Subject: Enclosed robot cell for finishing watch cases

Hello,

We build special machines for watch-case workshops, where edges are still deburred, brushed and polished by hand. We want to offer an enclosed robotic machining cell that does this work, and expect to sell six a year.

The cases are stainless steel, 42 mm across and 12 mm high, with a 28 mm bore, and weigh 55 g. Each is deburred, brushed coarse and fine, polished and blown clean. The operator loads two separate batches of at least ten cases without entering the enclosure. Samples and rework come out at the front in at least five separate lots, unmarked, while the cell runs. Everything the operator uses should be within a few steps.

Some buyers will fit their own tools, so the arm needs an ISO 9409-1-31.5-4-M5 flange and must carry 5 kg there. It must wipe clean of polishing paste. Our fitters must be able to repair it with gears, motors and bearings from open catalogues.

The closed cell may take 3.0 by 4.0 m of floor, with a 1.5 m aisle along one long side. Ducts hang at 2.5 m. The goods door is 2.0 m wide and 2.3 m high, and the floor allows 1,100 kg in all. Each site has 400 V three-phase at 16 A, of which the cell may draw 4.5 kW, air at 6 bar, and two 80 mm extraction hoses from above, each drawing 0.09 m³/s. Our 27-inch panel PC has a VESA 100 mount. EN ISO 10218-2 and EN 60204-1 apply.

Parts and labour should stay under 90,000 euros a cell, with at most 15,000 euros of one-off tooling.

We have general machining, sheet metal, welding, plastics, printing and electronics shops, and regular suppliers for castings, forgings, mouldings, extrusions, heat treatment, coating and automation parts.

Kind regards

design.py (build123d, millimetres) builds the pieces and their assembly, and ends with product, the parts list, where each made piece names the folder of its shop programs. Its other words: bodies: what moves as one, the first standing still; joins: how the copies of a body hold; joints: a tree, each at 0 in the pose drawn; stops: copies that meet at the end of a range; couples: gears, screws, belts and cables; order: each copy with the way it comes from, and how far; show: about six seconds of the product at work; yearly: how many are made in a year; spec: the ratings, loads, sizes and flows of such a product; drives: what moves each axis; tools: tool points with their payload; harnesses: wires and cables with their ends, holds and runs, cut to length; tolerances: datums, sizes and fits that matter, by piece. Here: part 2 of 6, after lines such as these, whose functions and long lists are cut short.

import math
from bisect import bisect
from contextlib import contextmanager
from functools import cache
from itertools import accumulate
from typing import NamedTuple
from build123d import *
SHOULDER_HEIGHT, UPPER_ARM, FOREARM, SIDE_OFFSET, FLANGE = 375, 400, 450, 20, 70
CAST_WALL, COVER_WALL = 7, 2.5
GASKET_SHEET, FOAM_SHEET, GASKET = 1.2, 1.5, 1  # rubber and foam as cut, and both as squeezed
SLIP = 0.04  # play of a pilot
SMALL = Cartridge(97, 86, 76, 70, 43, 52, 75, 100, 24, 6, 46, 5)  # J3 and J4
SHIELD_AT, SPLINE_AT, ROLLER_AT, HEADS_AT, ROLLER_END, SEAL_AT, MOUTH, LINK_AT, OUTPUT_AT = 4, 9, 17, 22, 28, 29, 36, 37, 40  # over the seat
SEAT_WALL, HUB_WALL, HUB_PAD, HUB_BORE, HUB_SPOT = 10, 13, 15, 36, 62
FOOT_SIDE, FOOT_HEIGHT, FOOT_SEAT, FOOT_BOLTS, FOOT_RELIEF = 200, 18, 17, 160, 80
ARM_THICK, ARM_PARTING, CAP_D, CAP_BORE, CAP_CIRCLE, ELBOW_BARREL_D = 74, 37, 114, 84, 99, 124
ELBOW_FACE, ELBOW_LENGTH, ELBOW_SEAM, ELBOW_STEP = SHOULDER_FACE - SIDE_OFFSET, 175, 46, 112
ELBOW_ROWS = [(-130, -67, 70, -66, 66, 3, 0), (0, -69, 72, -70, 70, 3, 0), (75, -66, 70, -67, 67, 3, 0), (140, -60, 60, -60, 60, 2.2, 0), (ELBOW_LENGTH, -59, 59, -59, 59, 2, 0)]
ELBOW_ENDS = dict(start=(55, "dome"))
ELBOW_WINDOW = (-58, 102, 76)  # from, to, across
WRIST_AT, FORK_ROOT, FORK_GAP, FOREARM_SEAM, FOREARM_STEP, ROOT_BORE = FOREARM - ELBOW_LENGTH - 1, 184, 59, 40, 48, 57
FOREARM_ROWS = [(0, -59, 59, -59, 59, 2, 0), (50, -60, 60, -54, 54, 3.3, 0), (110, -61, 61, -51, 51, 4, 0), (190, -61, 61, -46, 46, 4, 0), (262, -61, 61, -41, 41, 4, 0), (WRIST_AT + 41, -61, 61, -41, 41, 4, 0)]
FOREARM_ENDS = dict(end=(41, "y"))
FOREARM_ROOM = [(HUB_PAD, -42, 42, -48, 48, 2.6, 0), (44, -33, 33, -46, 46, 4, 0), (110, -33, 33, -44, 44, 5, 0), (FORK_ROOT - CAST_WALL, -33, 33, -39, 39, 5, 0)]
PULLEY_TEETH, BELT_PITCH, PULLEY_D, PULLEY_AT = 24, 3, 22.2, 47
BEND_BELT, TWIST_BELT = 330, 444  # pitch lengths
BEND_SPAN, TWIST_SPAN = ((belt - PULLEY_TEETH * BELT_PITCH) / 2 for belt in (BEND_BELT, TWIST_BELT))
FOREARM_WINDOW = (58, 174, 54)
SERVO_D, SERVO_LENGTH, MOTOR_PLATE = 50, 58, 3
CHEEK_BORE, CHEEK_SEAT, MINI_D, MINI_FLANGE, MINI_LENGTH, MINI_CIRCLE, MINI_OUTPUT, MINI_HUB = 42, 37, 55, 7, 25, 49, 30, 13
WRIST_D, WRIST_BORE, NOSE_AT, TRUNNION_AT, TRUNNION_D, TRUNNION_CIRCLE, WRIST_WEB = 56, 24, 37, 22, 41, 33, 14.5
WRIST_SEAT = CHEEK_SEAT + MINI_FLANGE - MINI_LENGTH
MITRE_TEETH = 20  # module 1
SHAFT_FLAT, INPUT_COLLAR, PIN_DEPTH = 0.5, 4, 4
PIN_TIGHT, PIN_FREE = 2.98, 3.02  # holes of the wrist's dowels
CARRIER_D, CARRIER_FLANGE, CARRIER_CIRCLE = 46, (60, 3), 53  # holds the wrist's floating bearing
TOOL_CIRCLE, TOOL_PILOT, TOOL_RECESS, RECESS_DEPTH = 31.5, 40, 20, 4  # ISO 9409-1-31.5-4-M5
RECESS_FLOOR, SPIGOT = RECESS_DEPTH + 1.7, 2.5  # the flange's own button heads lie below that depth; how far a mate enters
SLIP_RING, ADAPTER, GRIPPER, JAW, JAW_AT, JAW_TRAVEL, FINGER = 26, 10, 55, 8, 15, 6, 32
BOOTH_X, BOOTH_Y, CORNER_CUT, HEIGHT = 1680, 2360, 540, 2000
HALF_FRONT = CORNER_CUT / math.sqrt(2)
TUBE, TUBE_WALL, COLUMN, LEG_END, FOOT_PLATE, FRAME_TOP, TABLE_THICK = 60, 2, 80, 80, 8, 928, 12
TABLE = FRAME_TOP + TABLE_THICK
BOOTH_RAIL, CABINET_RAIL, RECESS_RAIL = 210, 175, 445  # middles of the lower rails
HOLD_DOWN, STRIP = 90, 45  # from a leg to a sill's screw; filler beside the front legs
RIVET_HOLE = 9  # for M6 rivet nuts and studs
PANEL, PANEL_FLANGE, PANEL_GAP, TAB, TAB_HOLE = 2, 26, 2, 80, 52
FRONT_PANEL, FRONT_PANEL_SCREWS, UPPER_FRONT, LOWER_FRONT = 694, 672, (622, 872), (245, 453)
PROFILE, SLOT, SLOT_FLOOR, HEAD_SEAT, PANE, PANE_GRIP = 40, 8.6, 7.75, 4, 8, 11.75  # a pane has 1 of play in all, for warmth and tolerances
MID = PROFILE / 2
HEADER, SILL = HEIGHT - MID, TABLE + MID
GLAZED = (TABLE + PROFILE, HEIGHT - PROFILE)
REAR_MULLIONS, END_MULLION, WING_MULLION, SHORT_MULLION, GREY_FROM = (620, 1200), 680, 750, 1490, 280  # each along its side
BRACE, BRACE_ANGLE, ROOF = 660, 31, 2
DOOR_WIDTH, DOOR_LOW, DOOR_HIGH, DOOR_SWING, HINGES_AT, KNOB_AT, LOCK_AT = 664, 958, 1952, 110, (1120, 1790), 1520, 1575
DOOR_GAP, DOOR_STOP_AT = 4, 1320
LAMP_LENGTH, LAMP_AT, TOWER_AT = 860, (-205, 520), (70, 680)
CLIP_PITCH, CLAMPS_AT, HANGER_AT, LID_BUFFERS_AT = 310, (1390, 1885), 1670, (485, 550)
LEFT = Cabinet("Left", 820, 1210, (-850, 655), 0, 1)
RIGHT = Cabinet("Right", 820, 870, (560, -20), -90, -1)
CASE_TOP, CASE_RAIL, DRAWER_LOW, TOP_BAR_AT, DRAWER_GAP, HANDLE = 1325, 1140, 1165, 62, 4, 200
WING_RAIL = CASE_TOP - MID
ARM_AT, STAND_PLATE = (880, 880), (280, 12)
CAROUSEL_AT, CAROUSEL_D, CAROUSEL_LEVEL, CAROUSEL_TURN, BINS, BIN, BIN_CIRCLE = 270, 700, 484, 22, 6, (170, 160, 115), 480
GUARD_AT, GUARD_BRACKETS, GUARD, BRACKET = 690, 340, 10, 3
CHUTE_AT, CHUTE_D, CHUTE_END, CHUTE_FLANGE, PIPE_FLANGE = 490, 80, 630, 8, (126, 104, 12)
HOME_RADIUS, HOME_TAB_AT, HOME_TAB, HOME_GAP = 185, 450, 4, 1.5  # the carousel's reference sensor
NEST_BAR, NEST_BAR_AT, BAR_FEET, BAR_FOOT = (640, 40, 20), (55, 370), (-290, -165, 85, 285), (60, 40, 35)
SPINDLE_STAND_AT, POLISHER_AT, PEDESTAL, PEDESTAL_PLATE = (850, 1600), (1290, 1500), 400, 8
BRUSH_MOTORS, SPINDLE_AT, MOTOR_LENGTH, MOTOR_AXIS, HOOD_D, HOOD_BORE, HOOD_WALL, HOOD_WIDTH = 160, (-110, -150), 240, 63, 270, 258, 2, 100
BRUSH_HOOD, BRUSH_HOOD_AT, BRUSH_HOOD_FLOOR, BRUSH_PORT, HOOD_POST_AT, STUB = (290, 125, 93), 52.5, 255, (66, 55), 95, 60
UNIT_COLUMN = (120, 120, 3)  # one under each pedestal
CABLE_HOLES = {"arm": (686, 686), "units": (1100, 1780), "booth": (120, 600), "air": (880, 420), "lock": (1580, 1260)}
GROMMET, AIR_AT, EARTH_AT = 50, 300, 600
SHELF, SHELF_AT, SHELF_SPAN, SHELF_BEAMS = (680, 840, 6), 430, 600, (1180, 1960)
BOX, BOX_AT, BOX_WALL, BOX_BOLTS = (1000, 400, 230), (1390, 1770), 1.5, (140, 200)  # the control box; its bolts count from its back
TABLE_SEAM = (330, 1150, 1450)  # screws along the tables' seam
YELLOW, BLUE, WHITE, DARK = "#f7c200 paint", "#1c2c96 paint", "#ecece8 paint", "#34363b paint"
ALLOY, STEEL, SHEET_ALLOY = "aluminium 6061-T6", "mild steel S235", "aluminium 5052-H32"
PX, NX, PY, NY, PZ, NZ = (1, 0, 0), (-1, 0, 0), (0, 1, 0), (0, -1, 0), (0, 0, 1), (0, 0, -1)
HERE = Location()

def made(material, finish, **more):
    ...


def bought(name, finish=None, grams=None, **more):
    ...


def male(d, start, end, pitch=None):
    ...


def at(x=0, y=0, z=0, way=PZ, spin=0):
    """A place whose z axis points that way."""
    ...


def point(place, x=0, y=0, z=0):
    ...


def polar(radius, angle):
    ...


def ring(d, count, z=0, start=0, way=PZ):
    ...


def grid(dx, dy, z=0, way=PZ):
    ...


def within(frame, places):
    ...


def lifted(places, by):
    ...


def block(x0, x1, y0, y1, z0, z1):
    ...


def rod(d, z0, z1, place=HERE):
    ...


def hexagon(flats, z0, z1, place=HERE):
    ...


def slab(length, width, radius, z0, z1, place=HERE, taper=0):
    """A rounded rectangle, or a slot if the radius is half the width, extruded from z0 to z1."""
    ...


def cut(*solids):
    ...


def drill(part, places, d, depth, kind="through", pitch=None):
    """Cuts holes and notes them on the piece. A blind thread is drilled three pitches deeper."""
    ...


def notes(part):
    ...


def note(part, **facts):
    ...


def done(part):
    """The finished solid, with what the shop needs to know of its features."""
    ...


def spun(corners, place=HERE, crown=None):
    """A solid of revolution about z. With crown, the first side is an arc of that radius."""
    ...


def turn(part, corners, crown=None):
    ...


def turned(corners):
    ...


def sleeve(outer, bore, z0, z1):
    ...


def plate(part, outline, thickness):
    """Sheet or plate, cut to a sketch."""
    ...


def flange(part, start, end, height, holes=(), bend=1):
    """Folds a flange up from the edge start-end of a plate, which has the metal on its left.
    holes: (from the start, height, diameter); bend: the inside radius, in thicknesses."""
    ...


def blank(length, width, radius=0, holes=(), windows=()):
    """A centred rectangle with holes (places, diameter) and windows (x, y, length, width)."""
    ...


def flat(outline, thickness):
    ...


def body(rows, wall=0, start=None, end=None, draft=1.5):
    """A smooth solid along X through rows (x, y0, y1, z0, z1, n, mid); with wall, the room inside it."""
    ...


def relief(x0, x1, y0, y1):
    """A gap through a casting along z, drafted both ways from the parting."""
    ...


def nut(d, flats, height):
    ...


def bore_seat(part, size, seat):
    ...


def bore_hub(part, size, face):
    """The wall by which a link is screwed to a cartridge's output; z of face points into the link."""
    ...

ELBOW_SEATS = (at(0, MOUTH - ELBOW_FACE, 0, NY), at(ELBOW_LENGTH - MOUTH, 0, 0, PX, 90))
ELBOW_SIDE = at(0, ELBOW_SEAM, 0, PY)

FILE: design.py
ELBOW_SCREWS = [at(x, y) for x in (-42, 82) for y in (-45, 45)]
ELBOW_EARTH = at(-66, 18)  # under the cover


def window(sizes, z0, z1, side):
    start, end, across = sizes
    return slab(end - start, across, across / 2, z0, z1, side * at((start + end) / 2))


@cache
def elbow_skin():
    return body(ELBOW_ROWS, **ELBOW_ENDS)


def elbow_outside():
    return elbow_skin() + rod(ELBOW_BARREL_D, 10, ELBOW_FACE, at(way=NY, spin=90))


def elbow_room():
    with BuildPart() as part:
        add(body(ELBOW_ROWS, CAST_WALL, **ELBOW_ENDS))
        cut(block(ELBOW_LENGTH - MOUTH - SEAT_WALL, 200, -90, 90, -90, 90))
        cut(block(-140, 200, ELBOW_SEAM - 8, 90, -90, 90))
        cut(rod(SMALL.mouth + 12, -SEAT_WALL, MOUTH, ELBOW_SEATS[0] * Rot(0, 0, 90)))
        add(window(ELBOW_WINDOW, -10, 1, ELBOW_SIDE))
    return part.part


@made("aluminium A356", YELLOW)
def make_elbow():
    with BuildPart() as part:
        add(elbow_outside())
        cut(block(-140, ELBOW_STEP, ELBOW_SEAM, 90, -90, 90))
        cut(elbow_room())
        for seat in ELBOW_SEATS:
            bore_seat(part, SMALL, seat)
        drill(part, within(ELBOW_SIDE, [*ELBOW_SCREWS, ELBOW_EARTH]), 4, 8, "tap")
    return done(part)


def side_cover(part, skin, lining, side, x0, x1, screws):
    """What the skin has beyond a machined side, hollowed, with a wall at its cut end and a boss for each screw; z = 0 is its sealing face."""
    into = (side * at(z=GASKET)).inverse()
    add((into * skin) & block(x0, x1, -90, 90, 0, 60))
    cut(((into * lining) & block(x0 + COVER_WALL, x1 - COVER_WALL, -90, 90, -1, 60)) - [slab(30, 13, 6.5, -2, 60, place * at(0, math.copysign(8.5, place.position.Y), spin=90)) for place in screws])
    cut(*(spun([(0, 40), (8.5, 40), (8.5, 4), (4.6, 4), (4.6, -1), (0, -1)], place) for place in screws))


def cover_gasket(cover):
    """Closed-cell EPDM, soft enough for a plastic cover on four screws."""
    return flat(Sketch([max(cover.faces().filter_by(Plane.XY), key=lambda face: face.area)]), FOAM_SHEET)


@made("ASA", YELLOW)
@cache
def make_elbow_cover():
    with BuildPart() as part:
        side_cover(part, elbow_skin(), body(ELBOW_ROWS, COVER_WALL, **ELBOW_ENDS), ELBOW_SIDE, -140, ELBOW_STEP - 0.5, ELBOW_SCREWS)
    return done(part)


@made("foam", "black rubber")
def make_elbow_gasket():
    return cover_gasket(make_elbow_cover())


FOREARM_HUB = at(way=PX)
BEND_SIDE, TWIST_SIDE = at(0, FOREARM_SEAM, 0, PY), at(0, -FOREARM_SEAM, 0, NY)
FOREARM_SCREWS = [at(x, side * y) for x, y in ((117, 41), (228, 32)) for side in (-1, 1)]
PLATE_SCREWS = grid(22, 66)
BEARING_SCREWS = ring(CARRIER_CIRCLE, 4, start=45)
TOOL_SOCKET, SOCKET_BOSS = at(WRIST_AT - 52, 0, 22), 6


@cache
def forearm_skin():
    return body(FOREARM_ROWS, **FOREARM_ENDS)


def forearm_outside():
    return forearm_skin() - relief(FORK_ROOT, 400, -FORK_GAP / 2, FORK_GAP / 2)


def forearm_room():
    with BuildPart() as part:
        add(body(FOREARM_ROOM))
        add(window(FOREARM_WINDOW, -2 * FOREARM_SEAM - 1, 1, BEND_SIDE))
        add(rod(ROOT_BORE, FORK_ROOT - CAST_WALL - 1, FORK_ROOT + 8, at(way=PX)))  # the driver's way to the hub screws
    return part.part


def mini_screws(z, way=PZ):
    return ring(MINI_CIRCLE, 6, z, 30, way)


@made("aluminium A356", YELLOW)
def make_forearm():
    with BuildPart() as part:
        add(forearm_outside())
        cut(*(side * block(FOREARM_STEP, 400, -90, 90, 0, 40) for side in (BEND_SIDE, TWIST_SIDE)))
        cut(forearm_room())
        bore_hub(part, SMALL, FOREARM_HUB)
        cut(rod(CHEEK_BORE, 0, 50, at(WRIST_AT, way=PY)), rod(CARRIER_D, -50, 0, at(WRIST_AT, way=PY)))
        drill(part, within(TWIST_SIDE * at(WRIST_AT), BEARING_SCREWS), 3, 7, "blind tap")
        cut(rod(MINI_D + 1, CHEEK_SEAT, 50, at(WRIST_AT, way=PY)))
        drill(part, within(at(WRIST_AT, way=PY), mini_screws(CHEEK_SEAT)), 3, 8, "tap")
        for side, span in ((BEND_SIDE, BEND_SPAN), (TWIST_SIDE, TWIST_SPAN)):
            drill(part, within(side, FOREARM_SCREWS + within(at(WRIST_AT - span), PLATE_SCREWS)), 4, 8, "blind tap")
    return done(part)


@made("ASA", YELLOW)
@cache
def make_bend_cover():
    with BuildPart() as part:
        side_cover(part, forearm_skin(), body(FOREARM_ROWS, COVER_WALL, **FOREARM_ENDS), BEND_SIDE, FOREARM_STEP + 0.5, 400, FOREARM_SCREWS)
    return done(part)


@made("ASA", YELLOW)
def make_twist_cover():
    with BuildPart() as part:
        add(make_bend_cover())
        add(rod(16, -SOCKET_BOSS, 0, TOOL_SOCKET))
        drill(part, [TOOL_SOCKET], 8.3, SOCKET_BOSS)
    return done(part)


@made("foam", "black rubber")
def make_forearm_gasket():
    return cover_gasket(make_bend_cover())


@bought("rubber sealing cap 57x6", "black rubber", 12, material="rubber NBR")
def make_root_plug():
    return turned([(0, -1), (ROOT_BORE + 2, -1), (ROOT_BORE + 2, -7, 1.2), (ROOT_BORE - 7, -7), (ROOT_BORE - 7, -3.5), (0, -3.5)])


# ---------------------------------------------------------------- wrist drive
SERVO = "flat AC servo motor 100 W, 400 V, 0.32 Nm, 0.5 A, with 24 V brake and absolute encoder"
SERVO_SCREWS = ring(42, 4, start=45)


def flatted(corners, *flats):
    """A turned piece whose 6 mm shaft has a flat (from, to) under each set screw."""
    with BuildPart() as part:
        turn(part, corners)
        cut(*(block(3 - SHAFT_FLAT, 4, -3, 3, *heights) for heights in flats))
    return done(part)


@bought(SERVO, "black paint", 480)
def make_wrist_motor():
    with BuildPart() as part:
        turn(part, [(6.1, 2), (22, 2, 0.3), (22, 0), (SERVO_D, 0, 1), (SERVO_D, -38), (SERVO_D - 3, -38), (SERVO_D - 3, 3 - SERVO_LENGTH, 2), (0, 3 - SERVO_LENGTH), (0, -36), (6.1, -36), (6.1, -30.05), (24.4, -30.05), (24.4, -9.95), (6.1, -9.95)])
        add([block(-4.5, 4.5, 6, 15, -SERVO_LENGTH, -50), block(-12, 12, -13, -7, -SERVO_LENGTH, -50)])
        drill(part, SERVO_SCREWS, 3, 7, "tap")
    return done(part)


@bought(SERVO, "steel", 60)
def make_wrist_motor_shaft():
    return flatted([(0, 16), (6, 16, 0.4), (6, -10), (24, -10), (24, -30), (6, -30), (6, -35.5), (0, -35.5)], (8, 16))


@made("stainless steel 304", "stainless steel")
def make_motor_plate():
    with BuildSketch() as outline:
        add(blank(40, 77, 5, [([HERE], 22.3), (SERVO_SCREWS, 3.4)]))
        with Locations(*PLATE_SCREWS):
            SlotOverall(8, 4.5, mode=Mode.SUBTRACT)  # to tension the belt
    return flat(outline.sketch, MOTOR_PLATE)


PULLEY_SCREW = at(9, 0, 4.5, PX)


@bought("timing pulley HTD 3M, 24 teeth, bore 6, for a 6 mm belt", "aluminium", 9)
def make_pulley():
    with BuildPart() as part:
        turn(part, [(6, 9), (25, 9), (25, 8), (PULLEY_D, 8), (PULLEY_D, 1), (25, 1), (25, 0), (6, 0)])
        cut(*(rod(1.8, 1, 8, place) for place in ring(PULLEY_D - 0.6, PULLEY_TEETH)))
        drill(part, lifted([PULLEY_SCREW], 2.2), 3, 9, "tap")
    return done(part)


def belt(span):
    with BuildPart() as part:
        with BuildSketch():
            with Locations((-span / 2, 0)):
                SlotCenterToCenter(span, PULLEY_D + 2.6)
                SlotCenterToCenter(span, PULLEY_D + 0.05, mode=Mode.SUBTRACT)  # without its teeth
        extrude(amount=6)
    return done(part)


@bought(f"timing belt HTD {BEND_BELT}-3M-6", "black rubber", 5, material="rubber CR")
def make_bend_belt():
    return belt(BEND_SPAN)


@bought(f"timing belt HTD {TWIST_BELT}-3M-6", "black rubber", 7, material="rubber CR")
def make_twist_belt():
    return belt(TWIST_SPAN)


MINI = "strain wave reducer unit size 14, flat, with input shaft and crossed roller bearing"
BEND_PINS, TWIST_PINS = grid(0, 20), [at(-12.5)]  # dowels in its output


@bought(MINI, "steel", 190)
def make_wrist_reducer():
    with BuildPart() as part:
        turn(part, [(MINI_OUTPUT + 0.1, MINI_LENGTH - 2), (CHEEK_BORE - SLIP, MINI_LENGTH - 2, 0.5), (CHEEK_BORE - SLIP, MINI_FLANGE), (MINI_D, MINI_FLANGE), (MINI_D, 0), (WRIST_BORE - SLIP, 0), (WRIST_BORE - SLIP, -2, 0.3),
                    (6.1, -2), (6.1, 3), (36, 3), (36, 18), (MINI_OUTPUT + 0.1, 18)])
        drill(part, mini_screws(MINI_FLANGE), 3.4, MINI_FLANGE)
    return done(part)


@bought(MINI, "steel", 85)
def make_wrist_output():
    with BuildPart() as part:
        turn(part, [(0, MINI_LENGTH), (MINI_OUTPUT, MINI_LENGTH, 0.3), (MINI_OUTPUT, 17.95), (35.9, 17.95), (35.9, 3.05), (34.6, 3.05), (34.6, 13), (0, 13)])
        drill(part, ring(MINI_HUB, 6, MINI_LENGTH), 3, 7, "tap")
        drill(part, lifted(BEND_PINS + TWIST_PINS, MINI_LENGTH), PIN_FREE, PIN_DEPTH, "flat")
    return done(part)


def wrist_input(shaft, collar=()):
    return flatted([(0, 9), (34.4, 9), (34.4, 3.1), (6, 3.1), *collar, (6, -shaft, 0.4), (0, -shaft)], (-shaft, 9 - shaft))


@bought(MINI, "steel", 40)
def make_bend_input():
    return wrist_input(12)


@bought(MINI, "steel", 43)
def make_twist_input():
    return wrist_input(26, [(6, -2.5), (9, -2.5), (9, -INPUT_COLLAR), (6, -INPUT_COLLAR)])


@made("brass C360", "brass")
def make_mitre_spacer():
    """Sets the driven mitre gear's mounting distance."""
    return sleeve(9, 6.1, TRUNNION_AT - NOSE_AT, -INPUT_COLLAR)


GEAR_SCREW = at(9, 0, 17, PX)


@bought(f"mitre gear module 1, {MITRE_TEETH} teeth, bore 6, hardened", "blackened steel", 22, material="steel C45")
def make_mitre_gear():
    """The apex of its pitch cone is the origin."""
    r, lean = MITRE_TEETH / 2, math.sqrt(0.5)
    flank = [(-1.25, 0.5), (-0.5, 0.68), (0, 0.86), (0.5, 1.1), (1.2, 1.55)]  # height over the pitch cone, half the gap
    gap = [Vector(r + h * lean, side * w, r - h * lean) for side in (1, -1) for h, w in flank[::side]]
    with BuildPart() as part:
        turn(part, [(6, TRUNNION_AT), (8, TRUNNION_AT), (8, TRUNNION_AT - 1), (18, TRUNNION_AT - 1, 0.5), (18, r + 1), (2 * (r + lean), r - lean), (1.4 * (r + lean), 0.7 * (r - lean)), (12, 8), (6, 8)])
        space = Solid.make_loft([Wire.make_polygon([p * f for p in gap]) for f in (0.65, 1.02)], ruled=True)
        cut(*(Rot(0, 0, 360 * k / MITRE_TEETH) * space for k in range(MITRE_TEETH)))
        drill(part, [GEAR_SCREW], 3, 7, "tap")
    return done(part)


NOSE = at(NOSE_AT, way=PX)
TRUNNION_SEAT = at(0, -TRUNNION_AT, 0, NY)
TRUNNION_SCREWS = ring(TRUNNION_CIRCLE, 4, start=45)
STAY_SCREWS = [at(10), at(20), at(FLANGE + 10)]


def wrist_outline():
    with BuildSketch() as outline:
        Circle(WRIST_D / 2)
        Rectangle(WRIST_D / 2, WRIST_D, align=(Align.MIN, Align.CENTER))
    return outline.sketch


@made(ALLOY, "#6b6e73 paint")
def make_wrist_housing():
    half = WRIST_D / 2
    with BuildPart() as part:
        extrude(Plane.XZ * wrist_outline(), amount=half, both=True)
        add(rod(MINI_D, half, NOSE_AT, at(way=PX)))
        cut(rod(CHEEK_BORE + 1, WRIST_SEAT + 1.5, half, at(way=PY)), rod(MINI_OUTPUT + SLIP, WRIST_SEAT, half, at(way=PY)))
        cut(rod(TRUNNION_D, 0, half, TRUNNION_SEAT), rod(WRIST_BORE, -half, WRIST_WEB, at(way=PY)))
        cut(rod(WRIST_BORE, -3, 0, NOSE), rod(WRIST_BORE - 1, -NOSE_AT, 0, NOSE))
        drill(part, within(at(way=PY), ring(MINI_HUB, 6, WRIST_SEAT)), 3.4, WRIST_SEAT - WRIST_WEB)
        drill(part, within(at(way=PY), lifted(BEND_PINS, WRIST_SEAT)), PIN_TIGHT, WRIST_SEAT - WRIST_WEB, "ream")
        drill(part, within(TRUNNION_SEAT, TRUNNION_SCREWS) + within(NOSE, mini_screws(0)), 3, 7, "blind tap")
        drill(part, lifted(STAY_SCREWS[:2], half), 3, 7, "blind tap")
    return done(part)


TRUNNION_JOURNAL = 24.99  # g6: this bearing floats
CROSS_SEAT = 13.02  # for two 686 in retaining compound


@made("steel C45", "steel")
def make_trunnion():
    with BuildPart() as part:
        turn(part, [(10, 20), (TRUNNION_JOURNAL, 20, 0.5), (TRUNNION_JOURNAL, 8.5), (26.6, 8.5), (26.6, 6), (TRUNNION_D - SLIP, 6, 0.3), (TRUNNION_D - SLIP, 0, 0.5), (CROSS_SEAT, 0, 0.3), (CROSS_SEAT, 18), (10, 18)])
        drill(part, lifted(TRUNNION_SCREWS, 6), 6, 3, "flat")
        drill(part, lifted(TRUNNION_SCREWS, 3), 3.4, 3)
    return done(part)


@made(ALLOY, "aluminium")
def make_bearing_carrier():
    """Its shoulder shuts the bearing in. Comes out of the cheek with it, and lays the trunnion's screws bare."""
    (rim, thick), pilot, seat = CARRIER_FLANGE, CARRIER_D - SLIP, CHEEK_BORE - 0.01
    with BuildPart() as part:
        turn(part, [(38, thick, 0.5), (rim, thick, 0.5), (rim, 0), (pilot, 0), (pilot, -10.2, 0.4), (seat, -10.2, 0.5), (seat, 0), (38, 0)])
        drill(part, lifted(BEARING_SCREWS, thick), 3.4, thick)
    return done(part)


CROSS_FLATS = ((-11, -2), (26, 34))


@made("steel C45", "steel")
def make_cross_shaft():
    return flatted([(0, 34), (5.99, 34, 0.4), (5.99, 25), (8, 25), (8, 18), (6.006, 18), (6.006, 0), (5.99, 0), (5.99, -11, 0.4), (0, -11)], *CROSS_FLATS)  # k5 seat of the bearings


@made("brass C360", "brass")
def make_bearing_spacer():
    return sleeve(12.9, 10.5, 0, 8)


@bought("BEARING 686")
def make_cross_bearing_inner():
    return sleeve(8.2, 6, 0, 5)


@bought("BEARING 686")
def make_cross_bearing_outer():
    return turned([(8.3, 5), (13, 5, 0.3), (13, 0, 0.3), (8.3, 0)])


@bought("ball bearing 6905-2RS 25x42x9", "steel", 14)
def make_wrist_bearing_inner():
    return turned([(25, 9), (30, 9), (30, 6), (33, 4.5), (30, 3), (30, 0), (25, 0, 0.3)])


@bought("ball bearing 6905-2RS 25x42x9", "steel", 28)
def make_wrist_bearing_outer():
    return turned([(30.1, 9), (CHEEK_BORE, 9, 0.3), (CHEEK_BORE, 0, 0.3), (30.1, 0), (30.1, 3), (33.1, 4.5), (30.1, 6)])


NOSE_RING = 12


@made(ALLOY, "#6b6e73 paint")
def make_nose_ring():
    with BuildPart() as part:
        turn(part, [(CHEEK_BORE + 0.3, NOSE_RING), (MINI_D, NOSE_RING, 0.3), (MINI_D, 0, 0.3), (CHEEK_BORE + 0.3, 0, 0.5)])
        drill(part, mini_screws(NOSE_RING), 3.4, NOSE_RING)
    return done(part)


TOOL_SCREWS, TOOL_DOWEL = ring(TOOL_CIRCLE, 4, start=45), at(TOOL_CIRCLE / 2)
FLANGE_THICK = FLANGE - NOSE_AT - MINI_LENGTH


@made("steel C45", "blackened steel")
def make_tool_flange():
    """ISO 9409-1-31.5-4-M5; z = 0 is the tool's face."""
    low = -FLANGE_THICK
    with BuildPart() as part:
        turn(part, [(TOOL_RECESS, 0, 0.3), (TOOL_PILOT, 0, 0.5), (TOOL_PILOT, low - 1.5, 0.3), (MINI_OUTPUT + SLIP, low - 1.5, 0.3), (MINI_OUTPUT + SLIP, low), (6, low), (6, -RECESS_FLOOR), (TOOL_RECESS, -RECESS_FLOOR)])
        drill(part, ring(MINI_HUB, 6, -RECESS_FLOOR), 3.4, FLANGE_THICK - RECESS_FLOOR)
        drill(part, TOOL_SCREWS, 5, FLANGE_THICK + 1.5, "tap")
        drill(part, [TOOL_DOWEL], 5, FLANGE_THICK + 1.5, "ream")
        drill(part, TWIST_PINS, PIN_TIGHT, FLANGE_THICK, "ream")
    return done(part)


# ---------------------------------------------------------------- tool
ROTARY = "slip ring for ISO 9409-1-31.5 flanges, 4 ways, 24 V 2 A"


@bought(ROTARY, "aluminium", 95)
def make_slip_ring_rotor():
    with BuildPart() as part:
        turn(part, [(0, SLIP_RING - RECESS_DEPTH), (TOOL_RECESS, SLIP_RING - RECESS_DEPTH), (TOOL_RECESS, SLIP_RING), (44, SLIP_RING), (44, 13), (48, 13), (48, 7), (44, 7), (44, 0), (TOOL_RECESS - SLIP, 0), (TOOL_RECESS - SLIP, -SPIGOT, 0.3), (0, -SPIGOT)])
        drill(part, lifted(TOOL_SCREWS, SLIP_RING), 5.5, SLIP_RING)
        drill(part, [TOOL_DOWEL * at(way=NZ), TOOL_DOWEL * at(z=SLIP_RING)], 5.02, 7, "flat")
    return done(part)


@bought(ROTARY, "black anodised aluminium", 55)
def make_slip_ring_stator():
    with BuildPart() as part:
        turn(part, [(44.1, 18), (60, 18, 1), (60, 2, 1), (44.1, 2), (44.1, 6.95), (48.1, 6.95), (48.1, 13.05), (44.1, 13.05)])
        cut(block(-40, -WRIST_D / 2, -20, 20, 0, 20))
        drill(part, [at(-WRIST_D / 2, 0, 10, NX)], 3, 3.8, "tap")
    return done(part)


@made("stainless steel 304", "stainless steel")
def make_torque_stay():
    middle = (STAY_SCREWS[0].position.X + STAY_SCREWS[2].position.X) / 2
    return flat(Pos(middle, 0) * blank(FLANGE + 10, 11, 2, [(within(at(-middle), STAY_SCREWS), 3.4)]), 2)


GRIPPER_SCREWS, GRIPPER_BODY = grid(0, 44), (54, 34)


@made(ALLOY, "black anodised aluminium")
def make_gripper_adapter():
    with BuildPart() as part:
        turn(part, [(12, ADAPTER), (56, ADAPTER, 0.5), (56, 0, 0.5), (TOOL_RECESS - SLIP, 0), (TOOL_RECESS - SLIP, -SPIGOT, 0.3), (12, -SPIGOT)])
        drill(part, lifted(TOOL_SCREWS, ADAPTER), 9.5, 7, "flat")
        drill(part, lifted(TOOL_SCREWS, ADAPTER - 7), 5.5, ADAPTER - 7)
        drill(part, lifted(GRIPPER_SCREWS, ADAPTER), 4, ADAPTER, "tap")
        drill(part, lifted([TOOL_DOWEL], ADAPTER), 5, ADAPTER, "ream")
    return done(part)


GRIPPER_UNIT = "parallel gripper with self-locking gear motor, rack and pinion, 24 V 0.6 A, 180 N and 6 mm a jaw, IP54, M8 socket"


@bought(GRIPPER_UNIT, "black anodised aluminium", 420)
def make_gripper():
    with BuildPart() as part:
        add([slab(*GRIPPER_BODY, 3, 0, GRIPPER), slab(16, 54, 3, 0, 5), rod(12 - SLIP, -2, 0)])
        cut(block(-22, 22, -8.05, 8.05, GRIPPER - 8.05, GRIPPER - 2.95), block(-22, 22, -5.05, 5.05, GRIPPER - 3, GRIPPER), rod(4, GRIPPER - 18, GRIPPER - 8))
        drill(part, lifted(GRIPPER_SCREWS, 5), 4.5, 5)
    return done(part)


FINGER_SCREWS = within(at(4), grid(0, 17))
PINION_D = 6


@bought(GRIPPER_UNIT, "steel", 2)
def make_gripper_pinion():
    return turned([(0, -3), (PINION_D, -3), (PINION_D, -8), (4 - SLIP, -8), (4 - SLIP, -18), (0, -18)])


@bought(GRIPPER_UNIT, "steel", 25)
def make_gripper_jaw():
    with BuildPart() as part:
        add([block(-7, 7, -12, 12, 0.05, JAW), block(-7, 7, -5, 5, -3, 0.05), block(-7, 7, -8, 8, -8, -3)])
        cut(block(-7, 3, -6.5, PINION_D / 2 + 0.1, -9, -2.5))
        add(block(-JAW_AT - 4, 0, PINION_D / 2 + 0.1, 6, -8, -3))  # rack
        drill(part, lifted(FINGER_SCREWS, JAW), 3, 7, "tap")
    return done(part)


FINGER_FOOT, FINGER_POST, POST_AT = (14, 24, 5), (8, 24, 22), at(-3)
PEGS, PEG_D, PAD_D = within(at(-4), grid(0, 14)), 5, 8


@made("aluminium 7075-T6", "aluminium")
def make_finger():
    """Two pegs on a shoulder: the four wedge into a part's bore at 45 degrees, and the shoulders take the wheels' push."""
    with BuildPart() as part:
        add([slab(*FINGER_FOOT[:2], 1, 0, FINGER_FOOT[2]), slab(*FINGER_POST[:2], 1, 0, FINGER_POST[2], POST_AT)])
        add([rod(PEG_D, FINGER_POST[2], FINGER, place) for place in PEGS])
        drill(part, lifted(FINGER_SCREWS, FINGER_FOOT[2]), 3.4, FINGER_FOOT[2])
    return done(part)


@bought("gripper sleeve 8x5x10, nitrile rubber 90 Shore A", "black rubber", 0.4, material="rubber NBR")
def make_peg_sleeve():
    """At a friction of 0.4 the four hold 200 N of pull and 2.8 Nm; a brush drags with 60 N and 1.3 Nm at most."""
    return turned([(PEG_D - 0.1, FINGER), (PAD_D, FINGER, 0.8), (PAD_D, FINGER_POST[2]), (PEG_D - 0.1, FINGER_POST[2])])


@bought("M8 panel socket, 4 solder cups", "nickel", 8, threads=[male(8, 0, -10, 1)])
def make_tool_socket():
    with BuildPart() as part:
        add([rod(8, -10, 9), hexagon(11, 0, 3)])
    return done(part)


@bought("ISO4035 M8x1")
def make_socket_nut():
    return nut(8, 13, 4)


# ---------------------------------------------------------------- steel frames
PLAN = at(0, -HALF_FRONT, spin=45)
FRONT = PLAN.inverse()  # the product's own frame, seen in the plan


def sides(width, depth):
    """A frame on each side of a rectangle: x along it, y inward."""
    return [at(), at(width, spin=90), at(width, depth, spin=180), at(0, depth, spin=270)]


def level(x, z, y=MID):
    """The place of a member that runs along a side: its y is up and its x inward."""
    return Plane((x, y, z), x_dir=PY, z_dir=PX).location


BOOTH_SIDES = sides(BOOTH_X, BOOTH_Y)  # right wing, rear, end, left wing
WING_END = BOOTH_Y - CORNER_CUT
BOOTH_BAYS = [[(CORNER_CUT + STRIP, BOOTH_X - TUBE)],
              [(TUBE, (BOOTH_Y - TUBE) / 2), ((BOOTH_Y + TUBE) / 2, BOOTH_Y - TUBE)],
              [(TUBE, (BOOTH_X - TUBE) / 2), ((BOOTH_X + TUBE) / 2, BOOTH_X - TUBE)],
              [(TUBE, (BOOTH_Y - TUBE) / 2), ((BOOTH_Y + TUBE) / 2, WING_END - STRIP)]]
LEG = FRAME_TOP - LEG_END - FOOT_PLATE


def span(bay):
    return bay[1] - bay[0]


def hold_downs(*bays):
    return [x for start, end in bays for x in (start + HOLD_DOWN, end - HOLD_DOWN)]


def saw(part, outline, stock, start, end, mitres=(0, 0)):
    """A length of stock along z; a mitre turns an end about y."""
    extrude(Pos(0, 0, start - 100 * bool(mitres[0])) * outline, amount=end - start + 100 * sum(map(bool, mitres)), dir=PZ)
    for z, mitre, keep in zip((start, end), mitres, (Keep.TOP, Keep.BOTTOM)):
        if mitre:
            split(bisect_by=Plane(at(z=z) * Rot(0, -mitre, 0)), keep=keep)
    note(part, stock=stock, ends=(start, end), mitres=mitres)


def tube(length, rivets=(), start=0, mitres=(0, 0), size=(TUBE, TUBE, TUBE_WALL)):
    w, h, wall = size
    with BuildSketch() as outline:
        RectangleRounded(w, h, 2 * wall)
        RectangleRounded(w - 2 * wall, h - 2 * wall, wall, mode=Mode.SUBTRACT)
    with BuildPart() as part:
        saw(part, outline.sketch, {"type": "box", "w": w, "h": h, "wall": wall, "r": 2 * wall}, start, length, mitres)
        if rivets:
            drill(part, rivets, RIVET_HOLE, wall)
    return done(part)


def rail(length, start=0, over=0, mitres=(0, 0)):
    return tube(length + over, [at(MID - TUBE / 2, TUBE / 2, z, PY) for z in hold_downs((0, length))], start, mitres)


def bar(length, w, h, holes):
    with BuildSketch() as outline:
        Rectangle(w, h)
    with BuildPart() as part:
        saw(part, outline.sketch, {"type": "rect", "w": w, "h": h}, -length / 2, length / 2)
        for zs, d, kind in holes:
            drill(part, [at(0, h / 2, z, PY) for z in zs], d, h, kind)
    return done(part)


def front_panel_screws(heights):
    return grid(FRONT_PANEL_SCREWS, span(heights) - 80)


def front_leg(side):
    x = side * (FRONT_PANEL_SCREWS / 2 - HALF_FRONT + TUBE / 2)
    return tube(LEG, [at(x, -TUBE / 2, z - LEG_END - FOOT_PLATE, NY) for low, high in (UPPER_FRONT, LOWER_FRONT) for z in (low + 40, high - 40)])


def tapped_plate(outline, thickness, *threads):
    with BuildPart() as part:
        plate(part, outline, thickness)
        for places, d in threads:
            drill(part, lifted(places, thickness), d, thickness, "tap")
    return done(part)


def shape(corners, holes=(), radius=0):
    with BuildSketch() as sketch:
        Polygon(*corners, align=None)
        if radius:
            fillet(sketch.vertices(), radius)
        for places, d in holes:
            with Locations(*((p.position.X, p.position.Y) for p in places)):
                Circle(d / 2, mode=Mode.SUBTRACT)
    return sketch.sketch


ARM_FOOT = at(*ARM_AT, spin=45)
ARM_Y = point(PLAN * ARM_FOOT)[1]
STAND_BACK = (BOOTH_Y - TUBE) / 2 - ARM_AT[1]
STAND_SCREWS, POLISHER_SCREWS = grid(340, 160), grid(190, 110)
SEAM_SCREWS = [at(x, BOOTH_Y / 2 + side * TUBE / 4) for x in TABLE_SEAM for side in (-1, 1)]
SHELF_BOLTS = [SHELF_AT + side * SHELF_SPAN / 2 for side in (-1, 1)]


@made(STEEL, WHITE)
def make_leg():
    return tube(LEG)


@made(STEEL, WHITE)
def make_left_front_leg():
    return front_leg(-1)


@made(STEEL, WHITE)
def make_right_front_leg():
    return front_leg(1)


@made(STEEL, WHITE)
def make_front_rail():
    return tube(2 * (HALF_FRONT - TUBE))


@made(STEEL, WHITE)
def make_long_rail():
    return rail(LEFT.depth - 2 * TUBE)


@made(STEEL, WHITE)
def make_short_rail():
    return rail(RIGHT.depth - 2 * TUBE)


@made(STEEL, WHITE)
def make_left_cabinet_rail():
    return rail(LEFT.width - 2 * TUBE)


@made(STEEL, WHITE)
def make_right_cabinet_rail():
    return rail(RIGHT.width - 2 * TUBE)


@made(STEEL, WHITE)
def make_right_wing_rail():
    return rail(span(BOOTH_BAYS[0][0]), start=TUBE / 2 - STRIP, mitres=(45, 0))


@made(STEEL, WHITE)
def make_left_wing_rail():
    return rail(span(BOOTH_BAYS[3][1]), over=STRIP - TUBE / 2, mitres=(0, -45))


@made(STEEL, WHITE)
def make_cross_beam():
    return tube(BOOTH_X - 2 * TUBE, [at(place.position.Y - BOOTH_Y / 2, TUBE / 2, place.position.X - TUBE, PY) for place in SEAM_SCREWS])


def bearer(start, end, screws):
    return tube(end - start, [at(0, TUBE / 2, x - start, PY) for x in screws])


@made(STEEL, WHITE)
def make_shelf_beam():
    return bearer(TUBE, BOOTH_X - TUBE, SHELF_BOLTS)


@made(STEEL, WHITE)
def make_box_beam():
    return bearer(TUBE, BOOTH_X - TUBE, SHELF_BOLTS + [BOX_AT[0] + z for z in BOX_BOLTS])


@made(STEEL, WHITE)
def make_polisher_tie():
    return bearer(POLISHER_AT[0] + UNIT_COLUMN[0] / 2, BOOTH_X - TUBE, [BOX_AT[0] + z for z in BOX_BOLTS])


@made(STEEL, WHITE)
def make_spindle_tie():
    return tube(SHELF_BEAMS[1] - TUBE / 2 - SPINDLE_STAND_AT[1] - UNIT_COLUMN[1] / 2)


@made(STEEL, WHITE)
def make_unit_column():
    """A pedestal rocks on it at about 70 Hz, well above the wheels' 47."""
    return tube(LEG - PEDESTAL_PLATE, size=UNIT_COLUMN)


@made(STEEL, WHITE)
def make_unit_column_foot():
    return tapped_plate(blank(*UNIT_COLUMN[:2], 6), FOOT_PLATE, ([HERE], 16))


@made(STEEL, WHITE)
def make_spindle_seat():
    return tapped_plate(blank(370, 190, 10), PEDESTAL_PLATE, (STAND_SCREWS, 8))


@made(STEEL, WHITE)
def make_polisher_seat():
    return tapped_plate(blank(220, 140, 10), PEDESTAL_PLATE, (POLISHER_SCREWS, 8))


@made(STEEL, WHITE)
def make_sensor_tab():
    reach = CAROUSEL_AT - HOME_RADIUS - TUBE
    return flat(shape([(-15, -reach), (15, -reach), (15, 15), (-15, 15)], [([HERE], 8.5)], 2), HOME_TAB)


@made(STEEL, WHITE)
def make_carousel_beam():
    return tube(ARM_Y - COLUMN / 2 - TUBE)


@made(STEEL, WHITE)
def make_arm_column():
    return tube(LEG - STAND_PLATE[1], size=(COLUMN, COLUMN, 4))


@made(STEEL, WHITE)
def make_corner_strip():
    return bar(FRAME_TOP - BOOTH_RAIL - 1.5 * TUBE, 30, 5, [])


@made(STEEL, WHITE)
def make_foot_plate():
    return tapped_plate(blank(TUBE, TUBE, 2 * TUBE_WALL), FOOT_PLATE, ([HERE], 16))


@made(STEEL, WHITE)
def make_column_foot():
    return tapped_plate(blank(COLUMN, COLUMN, 8), FOOT_PLATE, ([HERE], 16))


@made(STEEL, WHITE)
def make_stand_plate():
    return tapped_plate(Pos(0, STAND_BACK / 2 - STAND_PLATE[0] / 4) * blank(STAND_PLATE[0], STAND_BACK + STAND_PLATE[0] / 2, 8), STAND_PLATE[1], (within(at(spin=45), grid(FOOT_BOLTS, FOOT_BOLTS)), 10))


@made(STEEL, WHITE)
def make_carousel_seat():
    return tapped_plate(blank(140, 140, 8), FOOT_PLATE, (grid(100, 100), 8))


@made(STEEL, WHITE)
def make_panel_tab():
    return tapped_plate(shape([(0, 0), (TAB, 0), (TAB, TAB - 25), (TAB - 25, TAB), (0, TAB)], radius=2), 8, ([at(TAB_HOLE, TAB_HOLE)], 8))


@made(STEEL, WHITE)
def make_earth_tab():
    return tapped_plate(blank(40, 40, 4), 8, ([HERE], 6))


RIVET_SET, RIVET_BULGE, RIVET_SHANK = RIVET_HOLE + 0.04, RIVET_HOLE + 2.5, RIVET_HOLE - 0.1


@bought("blind rivet nut M6, steel, knurled, flush head", "zinc steel", 3.5, set=True, threads=[{**male(6, -5, -14), "male": False}])
def make_rivet_nut():
    bulge = [(RIVET_BULGE, -TUBE_WALL), (RIVET_BULGE, -TUBE_WALL - 1.5, 0.5), (RIVET_SHANK, -TUBE_WALL - 1.5)]
    return turned([(7.5, 0), (RIVET_SET, 0), (RIVET_SET, -TUBE_WALL), *bulge, (RIVET_SHANK, -14, 0.5), (6, -14), (6, -5), (7.5, -5)])

@bought("blind rivet stud M6x8, steel, knurled, flush head", "zinc steel", 8)
def make_rivet_stud():
    return turned([(0, 8), (6, 8, 1), (6, 0), (RIVET_SET, 0), (RIVET_SET, -TUBE_WALL), (RIVET_SHANK, -TUBE_WALL - 1), (RIVET_SHANK, -14, 0.5), (0, -14)])  # without its bulge behind the wall


LUG = (44, 20, 3)


@made(STEEL, WHITE)
def make_cable_lug():
    return flat(Pos(0, LUG[1] / 2) * blank(*LUG[:2], 2, windows=[(0, 0, LUG[0] - 12, LUG[1] - 10)]), LUG[2])


@bought("ISO4035 M16")
def make_lock_nut():
    return nut(16, 24, 8)


@bought("levelling foot M16x110, 100 mm pad", "dark grey plastic", 420, threads=[male(16, 36, 130)])
def make_levelling_foot():
    with BuildPart() as part:
        turn(part, [(0, 130), (16, 130, 1), (16, 24), (36, 22), (100, 10), (100, 0, 1), (0, 0)])
        add(hexagon(17, 26, 36))
    return done(part)


# ---------------------------------------------------------------- panels, table and roof
def panel_height(lower_rail):
    return FRAME_TOP - lower_rail - 1.5 * TUBE


def panel_screws(width, height):
    return [at(side * (width / 2 - TAB_HOLE), height / 2 - TAB_HOLE) for side in (-1, 1)]


PANEL_DEPTH = 6
PANEL_PORT = at(0, 150)  # cables pass here to the cabinets


def lower_panel(width, lower_rail, port=False):
    """A tray that fills a bay of the frame: it stands over two studs and is screwed to the two tabs at its top."""
    height = panel_height(lower_rail)
    x, y = (size / 2 - PANEL_GAP - 2 * PANEL for size in (width, height))
    ear_x, ear_y, free_x, free_y = x + 2 * PANEL, y + 2 * PANEL, x - TAB, y - TAB
    half = [(x, -y), (x, free_y), (x - 2, free_y), (x - 2, free_y + 3), (ear_x, free_y + 3), (ear_x, ear_y), (free_x + 3, ear_y), (free_x + 3, y - 2), (free_x, y - 2), (free_x, y)]
    holes = [(panel_screws(width, height), 10)] + [([PANEL_PORT], GROMMET)] * port
    with BuildPart() as part:
        plate(part, shape(half + [(-u, v) for u, v in half[::-1]], holes), PANEL)
        flange(part, (3 - x, -y), (x - 3, -y), PANEL_FLANGE, [(x - 3 + u, MID - PANEL_DEPTH, 7.5) for u in hold_downs((-width / 2, width / 2))])
        for start, end in (((free_x, y), (-free_x, y)), ((x, 3 - y), (x, free_y)), ((-x, free_y), (-x, 3 - y))):
            flange(part, start, end, PANEL_FLANGE)
    return done(part)


GUARD_SCREWS = [x + dx for x in (-GUARD_BRACKETS / 2, GUARD_BRACKETS / 2) for dx in (-18, 18)] + [-75, 75]
GUARD_NUTS = [at(x, GUARD_AT + 20 - sum(UPPER_FRONT) / 2) for x in GUARD_SCREWS]


@made(SHEET_ALLOY, BLUE)
def make_upper_front_panel():
    with BuildPart() as part:
        plate(part, blank(FRONT_PANEL, span(UPPER_FRONT), 6, [(front_panel_screws(UPPER_FRONT), 6.6)]), 3)
        drill(part, lifted(GUARD_NUTS, 3), 5.4, 3)
    return done(part)


@made(SHEET_ALLOY, BLUE)
def make_lower_front_panel():
    return flat(blank(FRONT_PANEL, span(LOWER_FRONT), 12, [(front_panel_screws(LOWER_FRONT), 6.6)]), 3)


@made(SHEET_ALLOY, BLUE)
def make_long_booth_panel():
    return lower_panel(span(BOOTH_BAYS[1][0]), BOOTH_RAIL)


@made(SHEET_ALLOY, BLUE)
def make_short_booth_panel():
    return lower_panel(span(BOOTH_BAYS[2][0]), BOOTH_RAIL)


@made(SHEET_ALLOY, BLUE)
def make_right_wing_panel():
    return lower_panel(span(BOOTH_BAYS[0][0]), BOOTH_RAIL, port=True)


@made(SHEET_ALLOY, BLUE)
def make_left_wing_panel():
    return lower_panel(span(BOOTH_BAYS[3][1]), BOOTH_RAIL, port=True)


@made(SHEET_ALLOY, BLUE)
def make_left_cabinet_panel():
    return lower_panel(LEFT.width - 2 * TUBE, CABINET_RAIL)


@made(SHEET_ALLOY, BLUE)
def make_left_cabinet_side():
    return lower_panel(LEFT.depth - 2 * TUBE, CABINET_RAIL)


@made(SHEET_ALLOY, BLUE)
def make_right_cabinet_panel():
    return lower_panel(RIGHT.width - 2 * TUBE, CABINET_RAIL)


@made(SHEET_ALLOY, BLUE)
def make_right_cabinet_side():
    return lower_panel(RIGHT.depth - 2 * TUBE, CABINET_RAIL)


BOOTH_SCREWS = [side * at(x, MID) for side, bays in zip(BOOTH_SIDES, BOOTH_BAYS) for x in hold_downs(*bays)]
POST_SCREWS = within(FRONT, [at(side * (HALF_FRONT - MID), MID) for side in (-1, 1)])
BAR_SCREWS = within(FRONT * at(*NEST_BAR_AT), [at(x) for x in BAR_FEET])
CHUTE, CHUTE_SCREWS = FRONT * at(0, CHUTE_AT), grid(104, 0)
TABLE_EARTHS = within(at(EARTH_AT, BOOTH_Y / 2), grid(0, 220, 0, NZ))
THRESHOLD, THRESHOLD_SCREWS, HEAD_POCKET = DOOR_LOW - 3 - TABLE, [at(x, MID) for x in (-240, 0, 240)], (19, 7)


@made(ALLOY, "aluminium")
def make_front_table():
    corners = [(CORNER_CUT, 0), (BOOTH_X, 0), (BOOTH_X, BOOTH_Y / 2), (0, BOOTH_Y / 2), (0, CORNER_CUT)]
    with BuildPart() as part:
        plate(part, shape(corners, [([at(*CABLE_HOLES[key]) for key in ("arm", "booth", "air")], GROMMET), ([CHUTE], CHUTE_D + 10)]), TABLE_THICK)
        drill(part, lifted([p for p in BOOTH_SCREWS + SEAM_SCREWS if p.position.Y < BOOTH_Y / 2] + POST_SCREWS, TABLE_THICK), 6.6, TABLE_THICK)
        drill(part, within(ARM_FOOT, grid(FOOT_BOLTS, FOOT_BOLTS, TABLE_THICK)), 11, TABLE_THICK)
        drill(part, lifted(BAR_SCREWS + within(CHUTE, CHUTE_SCREWS) + within(FRONT, THRESHOLD_SCREWS), TABLE_THICK), 6, TABLE_THICK, "tap")
        drill(part, TABLE_EARTHS[:1], 6, TABLE_THICK, "tap")
    return done(part)


@made(ALLOY, "aluminium")
def make_rear_table():
    corners = [(0, BOOTH_Y / 2 + 0.5), (BOOTH_X, BOOTH_Y / 2 + 0.5), (BOOTH_X, BOOTH_Y), (0, BOOTH_Y)]
    with BuildPart() as part:
        plate(part, shape(corners, [([at(*CABLE_HOLES[key]) for key in ("units", "lock")], GROMMET)]), TABLE_THICK)
        drill(part, lifted([p for p in BOOTH_SCREWS + SEAM_SCREWS if p.position.Y > BOOTH_Y / 2], TABLE_THICK), 6.6, TABLE_THICK)
        drill(part, within(at(*SPINDLE_STAND_AT, TABLE_THICK), STAND_SCREWS) + within(at(*POLISHER_AT, TABLE_THICK), POLISHER_SCREWS), 9, TABLE_THICK)
        drill(part, TABLE_EARTHS[1:], 6, TABLE_THICK, "tap")
    return done(part)


@made("acetal (POM)", "black plastic")
def make_threshold():
    """Closes the slot under the door."""
    with BuildPart() as part:
        plate(part, Pos(0, MID) * blank(round(2 * (HALF_FRONT - PROFILE)) - 1, PROFILE, 2), THRESHOLD)
        drill(part, lifted(THRESHOLD_SCREWS, THRESHOLD), 6.6, THRESHOLD)
        cut(*(rod(HEAD_POCKET[0], THRESHOLD - HEAD_POCKET[1], THRESHOLD, place) for place in THRESHOLD_SCREWS))
    return done(part)


def grommet(wall):
    return turned([(GROMMET - 6, 2, 1), (GROMMET + 6, 2, 1), (GROMMET + 6, 0), (GROMMET + 0.4, 0), (GROMMET + 0.4, -wall - 3, 1), (GROMMET - 6, -wall - 3, 1)])


def membrane_grommet(*cables):
    """Its membrane is pierced for each cable (place, diameter) and closes round it, so no grit falls through the table."""
    with BuildPart() as part:
        add([grommet(TABLE_THICK), rod(GROMMET - 4, -2, 1)])
        cut(*(rod(d, -3, 3, place) for place, d in cables))
    return done(part)


ARM_CABLES = {"power": (at(-8, -8), 12.6), "bus": (at(8, 8), 7.1), "earth": (at(-11, 11), 3.7)}  # places in their grommet and diameters
MEMBRANE = "membrane grommet 50 mm, IP54, pierced for {}"


@bought(MEMBRANE.format("three cables"), "black rubber", 18, material="rubber EPDM")
def make_arm_grommet():
    return membrane_grommet(*ARM_CABLES.values())


@bought(MEMBRANE.format("17 mm"), "black rubber", 18, material="rubber EPDM")
def make_units_grommet():
    return membrane_grommet((HERE, 16.6))


@bought(MEMBRANE.format("11 mm"), "black rubber", 18, material="rubber EPDM")
def make_booth_grommet():
    return membrane_grommet((HERE, 11.3))


@bought(MEMBRANE.format("4 mm"), "black rubber", 18, material="rubber EPDM")
def make_air_grommet():
    return membrane_grommet((HERE, 4))


@bought(MEMBRANE.format("6 mm"), "black rubber", 18, material="rubber EPDM")
def make_lock_grommet():
    return membrane_grommet((HERE, 6.3))


LAMP = FRONT * at(*LAMP_AT)
LAMP_SCREWS = grid(LAMP_LENGTH - 200, 0)
HOOD_AT = MOTOR_LENGTH + 8  # along the polisher's axis
OUTLETS = {"Brush": at(*SPINDLE_STAND_AT) * at(*BRUSH_PORT, spin=90), "Polisher": at(*POLISHER_AT) * at(HOOD_AT + (HOOD_WIDTH - MOTOR_LENGTH) / 2, spin=90)}  # over the two hoods


@bought("rubber cable bush 50 mm, long", "black rubber", 12, material="rubber EPDM")
def make_table_grommet():
    return grommet(TABLE_THICK)


@bought("rubber cable bush 50 mm, short", "black rubber", 5, material="rubber EPDM")
def make_panel_grommet():
    return grommet(PANEL)


@made(SHEET_ALLOY, "#8b8d93 paint")
def make_left_roof():
    return flat(shape([(CORNER_CUT, 0), (BOOTH_X / 2, 0), (BOOTH_X / 2, BOOTH_Y), (0, BOOTH_Y), (0, CORNER_CUT)], [(BOOTH_SCREWS + within(LAMP, LAMP_SCREWS), 6.6), ([at(*TOWER_AT)], 22.5)]), ROOF)


@made(SHEET_ALLOY, "#8b8d93 paint")
def make_right_roof():
    return flat(shape([(BOOTH_X / 2 + 1, 0), (BOOTH_X, 0), (BOOTH_X, BOOTH_Y), (BOOTH_X / 2 + 1, BOOTH_Y)], [(BOOTH_SCREWS + [outlet * place for outlet in OUTLETS.values() for place in CHUTE_SCREWS], 6.6), (OUTLETS.values(), CHUTE_D - 4)]), ROOF)


# ---------------------------------------------------------------- aluminium profiles
def slot_at(x, y, angle):
    """The outline of a T-slot whose face looks that way from a screw channel at x, y."""
    half = [(MID, SLOT / 2), (MID - 3, SLOT / 2), (MID - 3, 10), (SLOT_FLOOR + 4.4, 10), (SLOT_FLOOR, 5.6)]
    return [tuple(point(at(x, y, spin=angle), u, v)[:2]) for u, v in [(u, -v) for u, v in half] + half[::-1]]


def extrusion(corners, voids, channels):
    with BuildSketch() as outline:
        Polygon(*corners, align=None)
        for void in voids:
            Polygon(*void, align=None, mode=Mode.SUBTRACT)
        with Locations(*channels):
            Circle(2.5, mode=Mode.SUBTRACT)
    return outline.sketch, {"type": "polygon", "outline": corners, "holes": voids, "channels": channels}


@cache
def square_section():
    quarter = lambda angle, points: [tuple(point(at(spin=angle), u, v)[:2]) for u, v in points]
    angles = (0, 90, 180, 270)
    corners = [p for angle in angles for p in slot_at(0, 0, angle) + quarter(angle, [(MID, MID - 1.5), (MID - 1.5, MID)])]
    return extrusion(corners, [quarter(angle, [(12.2, 12.2), (17.6, 12.2), (17.6, 17.6), (12.2, 17.6)]) for angle in angles], [(0, 0)])


@cache
def angled_section(side):
    """For the two corners of 135 degrees; the outer edge is the origin, and side 1 is the right one."""
    across = lambda points: [tuple(point(at(spin=45), -u, v)[:2]) for u, v in points[::-1]]
    bisector = lambda v: (round(-v * math.tan(math.radians(22.5)), 3), v)
    both = lambda half, low, high: half + [bisector(low)] + across(half) + [bisector(high)]
    handed = lambda points: [(side * u, v) for u, v in points[::side]]
    corners = both([(-PROFILE, PROFILE), *slot_at(-MID, MID, 180), (-PROFILE, 0)], 0, PROFILE)
    voids = [both([(x, high), (x, low)], low, high) for x, low, high in ((-13, 4, 14), (-25, 26, 36))]
    return extrusion(handed(corners), [handed(void) for void in voids], handed([(-MID, MID), *across([(-MID, MID)])]))


def profile(start, end, bolts=(), taps=(), tapped=(), mitres=(0, 0), shafts=()):
    """bolts, taps, shafts: (z, side of the head). tapped: the ends, 0 and 1, whose channel takes a screw."""
    across = lambda z, way, far: at(way[0] * far, way[1] * far, z, way)
    with BuildPart() as part:
        saw(part, *square_section(), start, end, mitres)
        if bolts:
            drill(part, [across(z, way, SLOT_FLOOR) for z, way in bolts], 6.6, 2 * SLOT_FLOOR)
            drill(part, [across(z, way, MID) for z, way in bolts], 11, MID - HEAD_SEAT, "flat")
        if taps:
            drill(part, [across(z, way, SLOT_FLOOR) for z, way in taps], 6, 2 * SLOT_FLOOR, "tap")
        if shafts:
            drill(part, [across(z, way, SLOT_FLOOR) for z, way in shafts], RELEASE_HOLE, 2 * SLOT_FLOOR)
        if tapped:
            drill(part, [(at(z=start, way=NZ), at(z=end))[k] for k in tapped], 6, 20, "channel tap")
    return done(part)


def facing(way, zs):
    return [(z, way) for z in zs]


BOTH = (0, 1)
MITRE = MID * math.tan(math.radians(22.5))
BRACE_RUN, BRACE_RISE = polar(BRACE, BRACE_ANGLE)
HINGE_GAP, HINGE_SCREWS = HALF_FRONT - PROFILE - DOOR_WIDTH / 2, [z + dz for z in HINGES_AT for dz in (-15, 15)]
HINGE_REACH = HINGE_GAP / 2 + MID
FRONT_DOOR = (-DOOR_WIDTH / 2, DOOR_WIDTH / 2), (DOOR_LOW, DOOR_HIGH)
SERVICE_DOOR = (REAR_MULLIONS[1] + MID + DOOR_GAP, BOOTH_Y - PROFILE - HINGE_GAP), (GLAZED[0] + DOOR_GAP, GLAZED[1] - DOOR_GAP)  # behind the wheels
LOCK_FROM_CORNER, LOCK_SCREWS, STOP_SCREWS, LOCK_REACH, RELEASE_HOLE = 31, grid(0, 70), grid(0, 26), 41, 8.5
POST_TIES = [at(spin=-45) * at(-LOCK_FROM_CORNER, PROFILE, z, PY) for z in (1150, 1780)]


def screw_heights(middle, screws):
    return [middle + place.position.Y for place in screws]


JAMB_SCREWS = screw_heights(LOCK_AT, LOCK_SCREWS) + screw_heights(DOOR_STOP_AT, STOP_SCREWS)


def door_post(side):
    with BuildPart() as part:
        saw(part, *angled_section(side), TABLE, GLAZED[1])
        channels = notes(part)["stock"]["channels"]
        drill(part, [at(-side * MID, MID, TABLE, NZ), *(at(x, y, GLAZED[1]) for x, y in channels)], 6, 20, "channel tap")
        if side > 0:
            drill(part, [at(-MID, 0, z, NY) for z in HINGE_SCREWS], 6, 12, "blind tap")
        else:
            drill(part, [at(LOCK_FROM_CORNER, PROFILE, z, PY) for z in JAMB_SCREWS], 6, 14.5, "tap")
            drill(part, [at(LOCK_FROM_CORNER, PROFILE, LOCK_AT, PY)], RELEASE_HOLE, PROFILE)
            drill(part, POST_TIES, 3, 6.5, "blind tap")
    return done(part)


def sill(side, start, end, mullions, tapped, cabinet=None):
    links = map(cabinet.along_wing, cabinet.links) if cabinet else ()
    return profile(start, end, facing(PY, hold_downs(*BOOTH_BAYS[side])) + facing(NY, mullions) + facing(PX, links), tapped=tapped)


def header(side, start, end, bolts, taps=(), tapped=BOTH, mitres=(0, 0)):
    return profile(start, end, bolts, [*facing(PY, hold_downs(*BOOTH_BAYS[side])), *taps], tapped, mitres)


CUBE_SCREWS = [at(12, way=NX), at(0, 12, way=NY), at(z=-12)]


@bought("corner cube for 40 mm profile, grooved for panes", WHITE, 120)
def make_corner_cube():
    with BuildPart() as part:
        Box(PROFILE, PROFILE, PROFILE)
        chamfer(part.edges(), 1.5)
        groove, out, down = (-SLOT / 2, SLOT / 2), (SLOT_FLOOR, MID), (-MID, -SLOT_FLOOR)
        cut(block(*out, *out, *groove), block(*out, *groove, *down), block(*groove, *out, *down))
        for place, d in zip(CUBE_SCREWS, (11, 12, 13)):
            drill(part, lifted([place], MID + 12), d, MID + 12, "flat")
        drill(part, CUBE_SCREWS, 6.6, MID - 12)
    return done(part)


EXTRUDED = "aluminium 6063-T6"


@made(EXTRUDED, WHITE)
def make_left_door_post():
    return door_post(-1)


@made(EXTRUDED, WHITE)
def make_right_door_post():
    return door_post(1)


@made(EXTRUDED, WHITE)
def make_wing_post():
    return profile(TABLE, GLAZED[1], facing(NY, (SILL, WING_RAIL)), tapped=(1,))


@made(EXTRUDED, WHITE)
def make_rear_post():
    return profile(TABLE, GLAZED[1], [(SILL, NY)], [(HANGER_AT, NY)], (1,))


@made(EXTRUDED, WHITE)
def make_hinge_post():
    return profile(TABLE, GLAZED[1], [(SILL, NY)], facing(NX, HINGE_SCREWS), (1,))


@made(EXTRUDED, WHITE)
def make_right_wing_sill():
    return sill(0, CORNER_CUT + PROFILE, BOOTH_X - PROFILE, (), (1,), RIGHT)


@made(EXTRUDED, WHITE)
def make_rear_sill():
    return sill(1, PROFILE, BOOTH_Y - PROFILE, REAR_MULLIONS, (1,))


@made(EXTRUDED, WHITE)
def make_end_sill():
    return sill(2, PROFILE, BOOTH_X - PROFILE, (END_MULLION,), (1,))


@made(EXTRUDED, WHITE)
def make_left_wing_sill():
    return sill(3, PROFILE, WING_END - PROFILE, (WING_MULLION,), (), LEFT)


@made(EXTRUDED, WHITE)
def make_mullion():
    return profile(*GLAZED, taps=facing(PY, JAMB_SCREWS), tapped=BOTH, shafts=[(LOCK_AT, PY)])


@made(EXTRUDED, WHITE)
def make_braced_mullion():
    return profile(*GLAZED, taps=[(HEADER - BRACE_RISE, PY)], tapped=BOTH)


@made(EXTRUDED, WHITE)
def make_wing_mullion():
    return profile(*GLAZED, [(WING_RAIL, NX)], tapped=BOTH)


@made(EXTRUDED, WHITE)
def make_short_mullion():
    return profile(CASE_TOP, GLAZED[1], tapped=BOTH)


@made(EXTRUDED, WHITE)
def make_right_transom():
    return profile(CORNER_CUT + PROFILE, BOOTH_X - PROFILE, tapped=(1,))


@made(EXTRUDED, WHITE)
def make_left_transom():
    return profile(WING_MULLION + MID, WING_END - PROFILE, [(SHORT_MULLION, NY)], tapped=(0,))
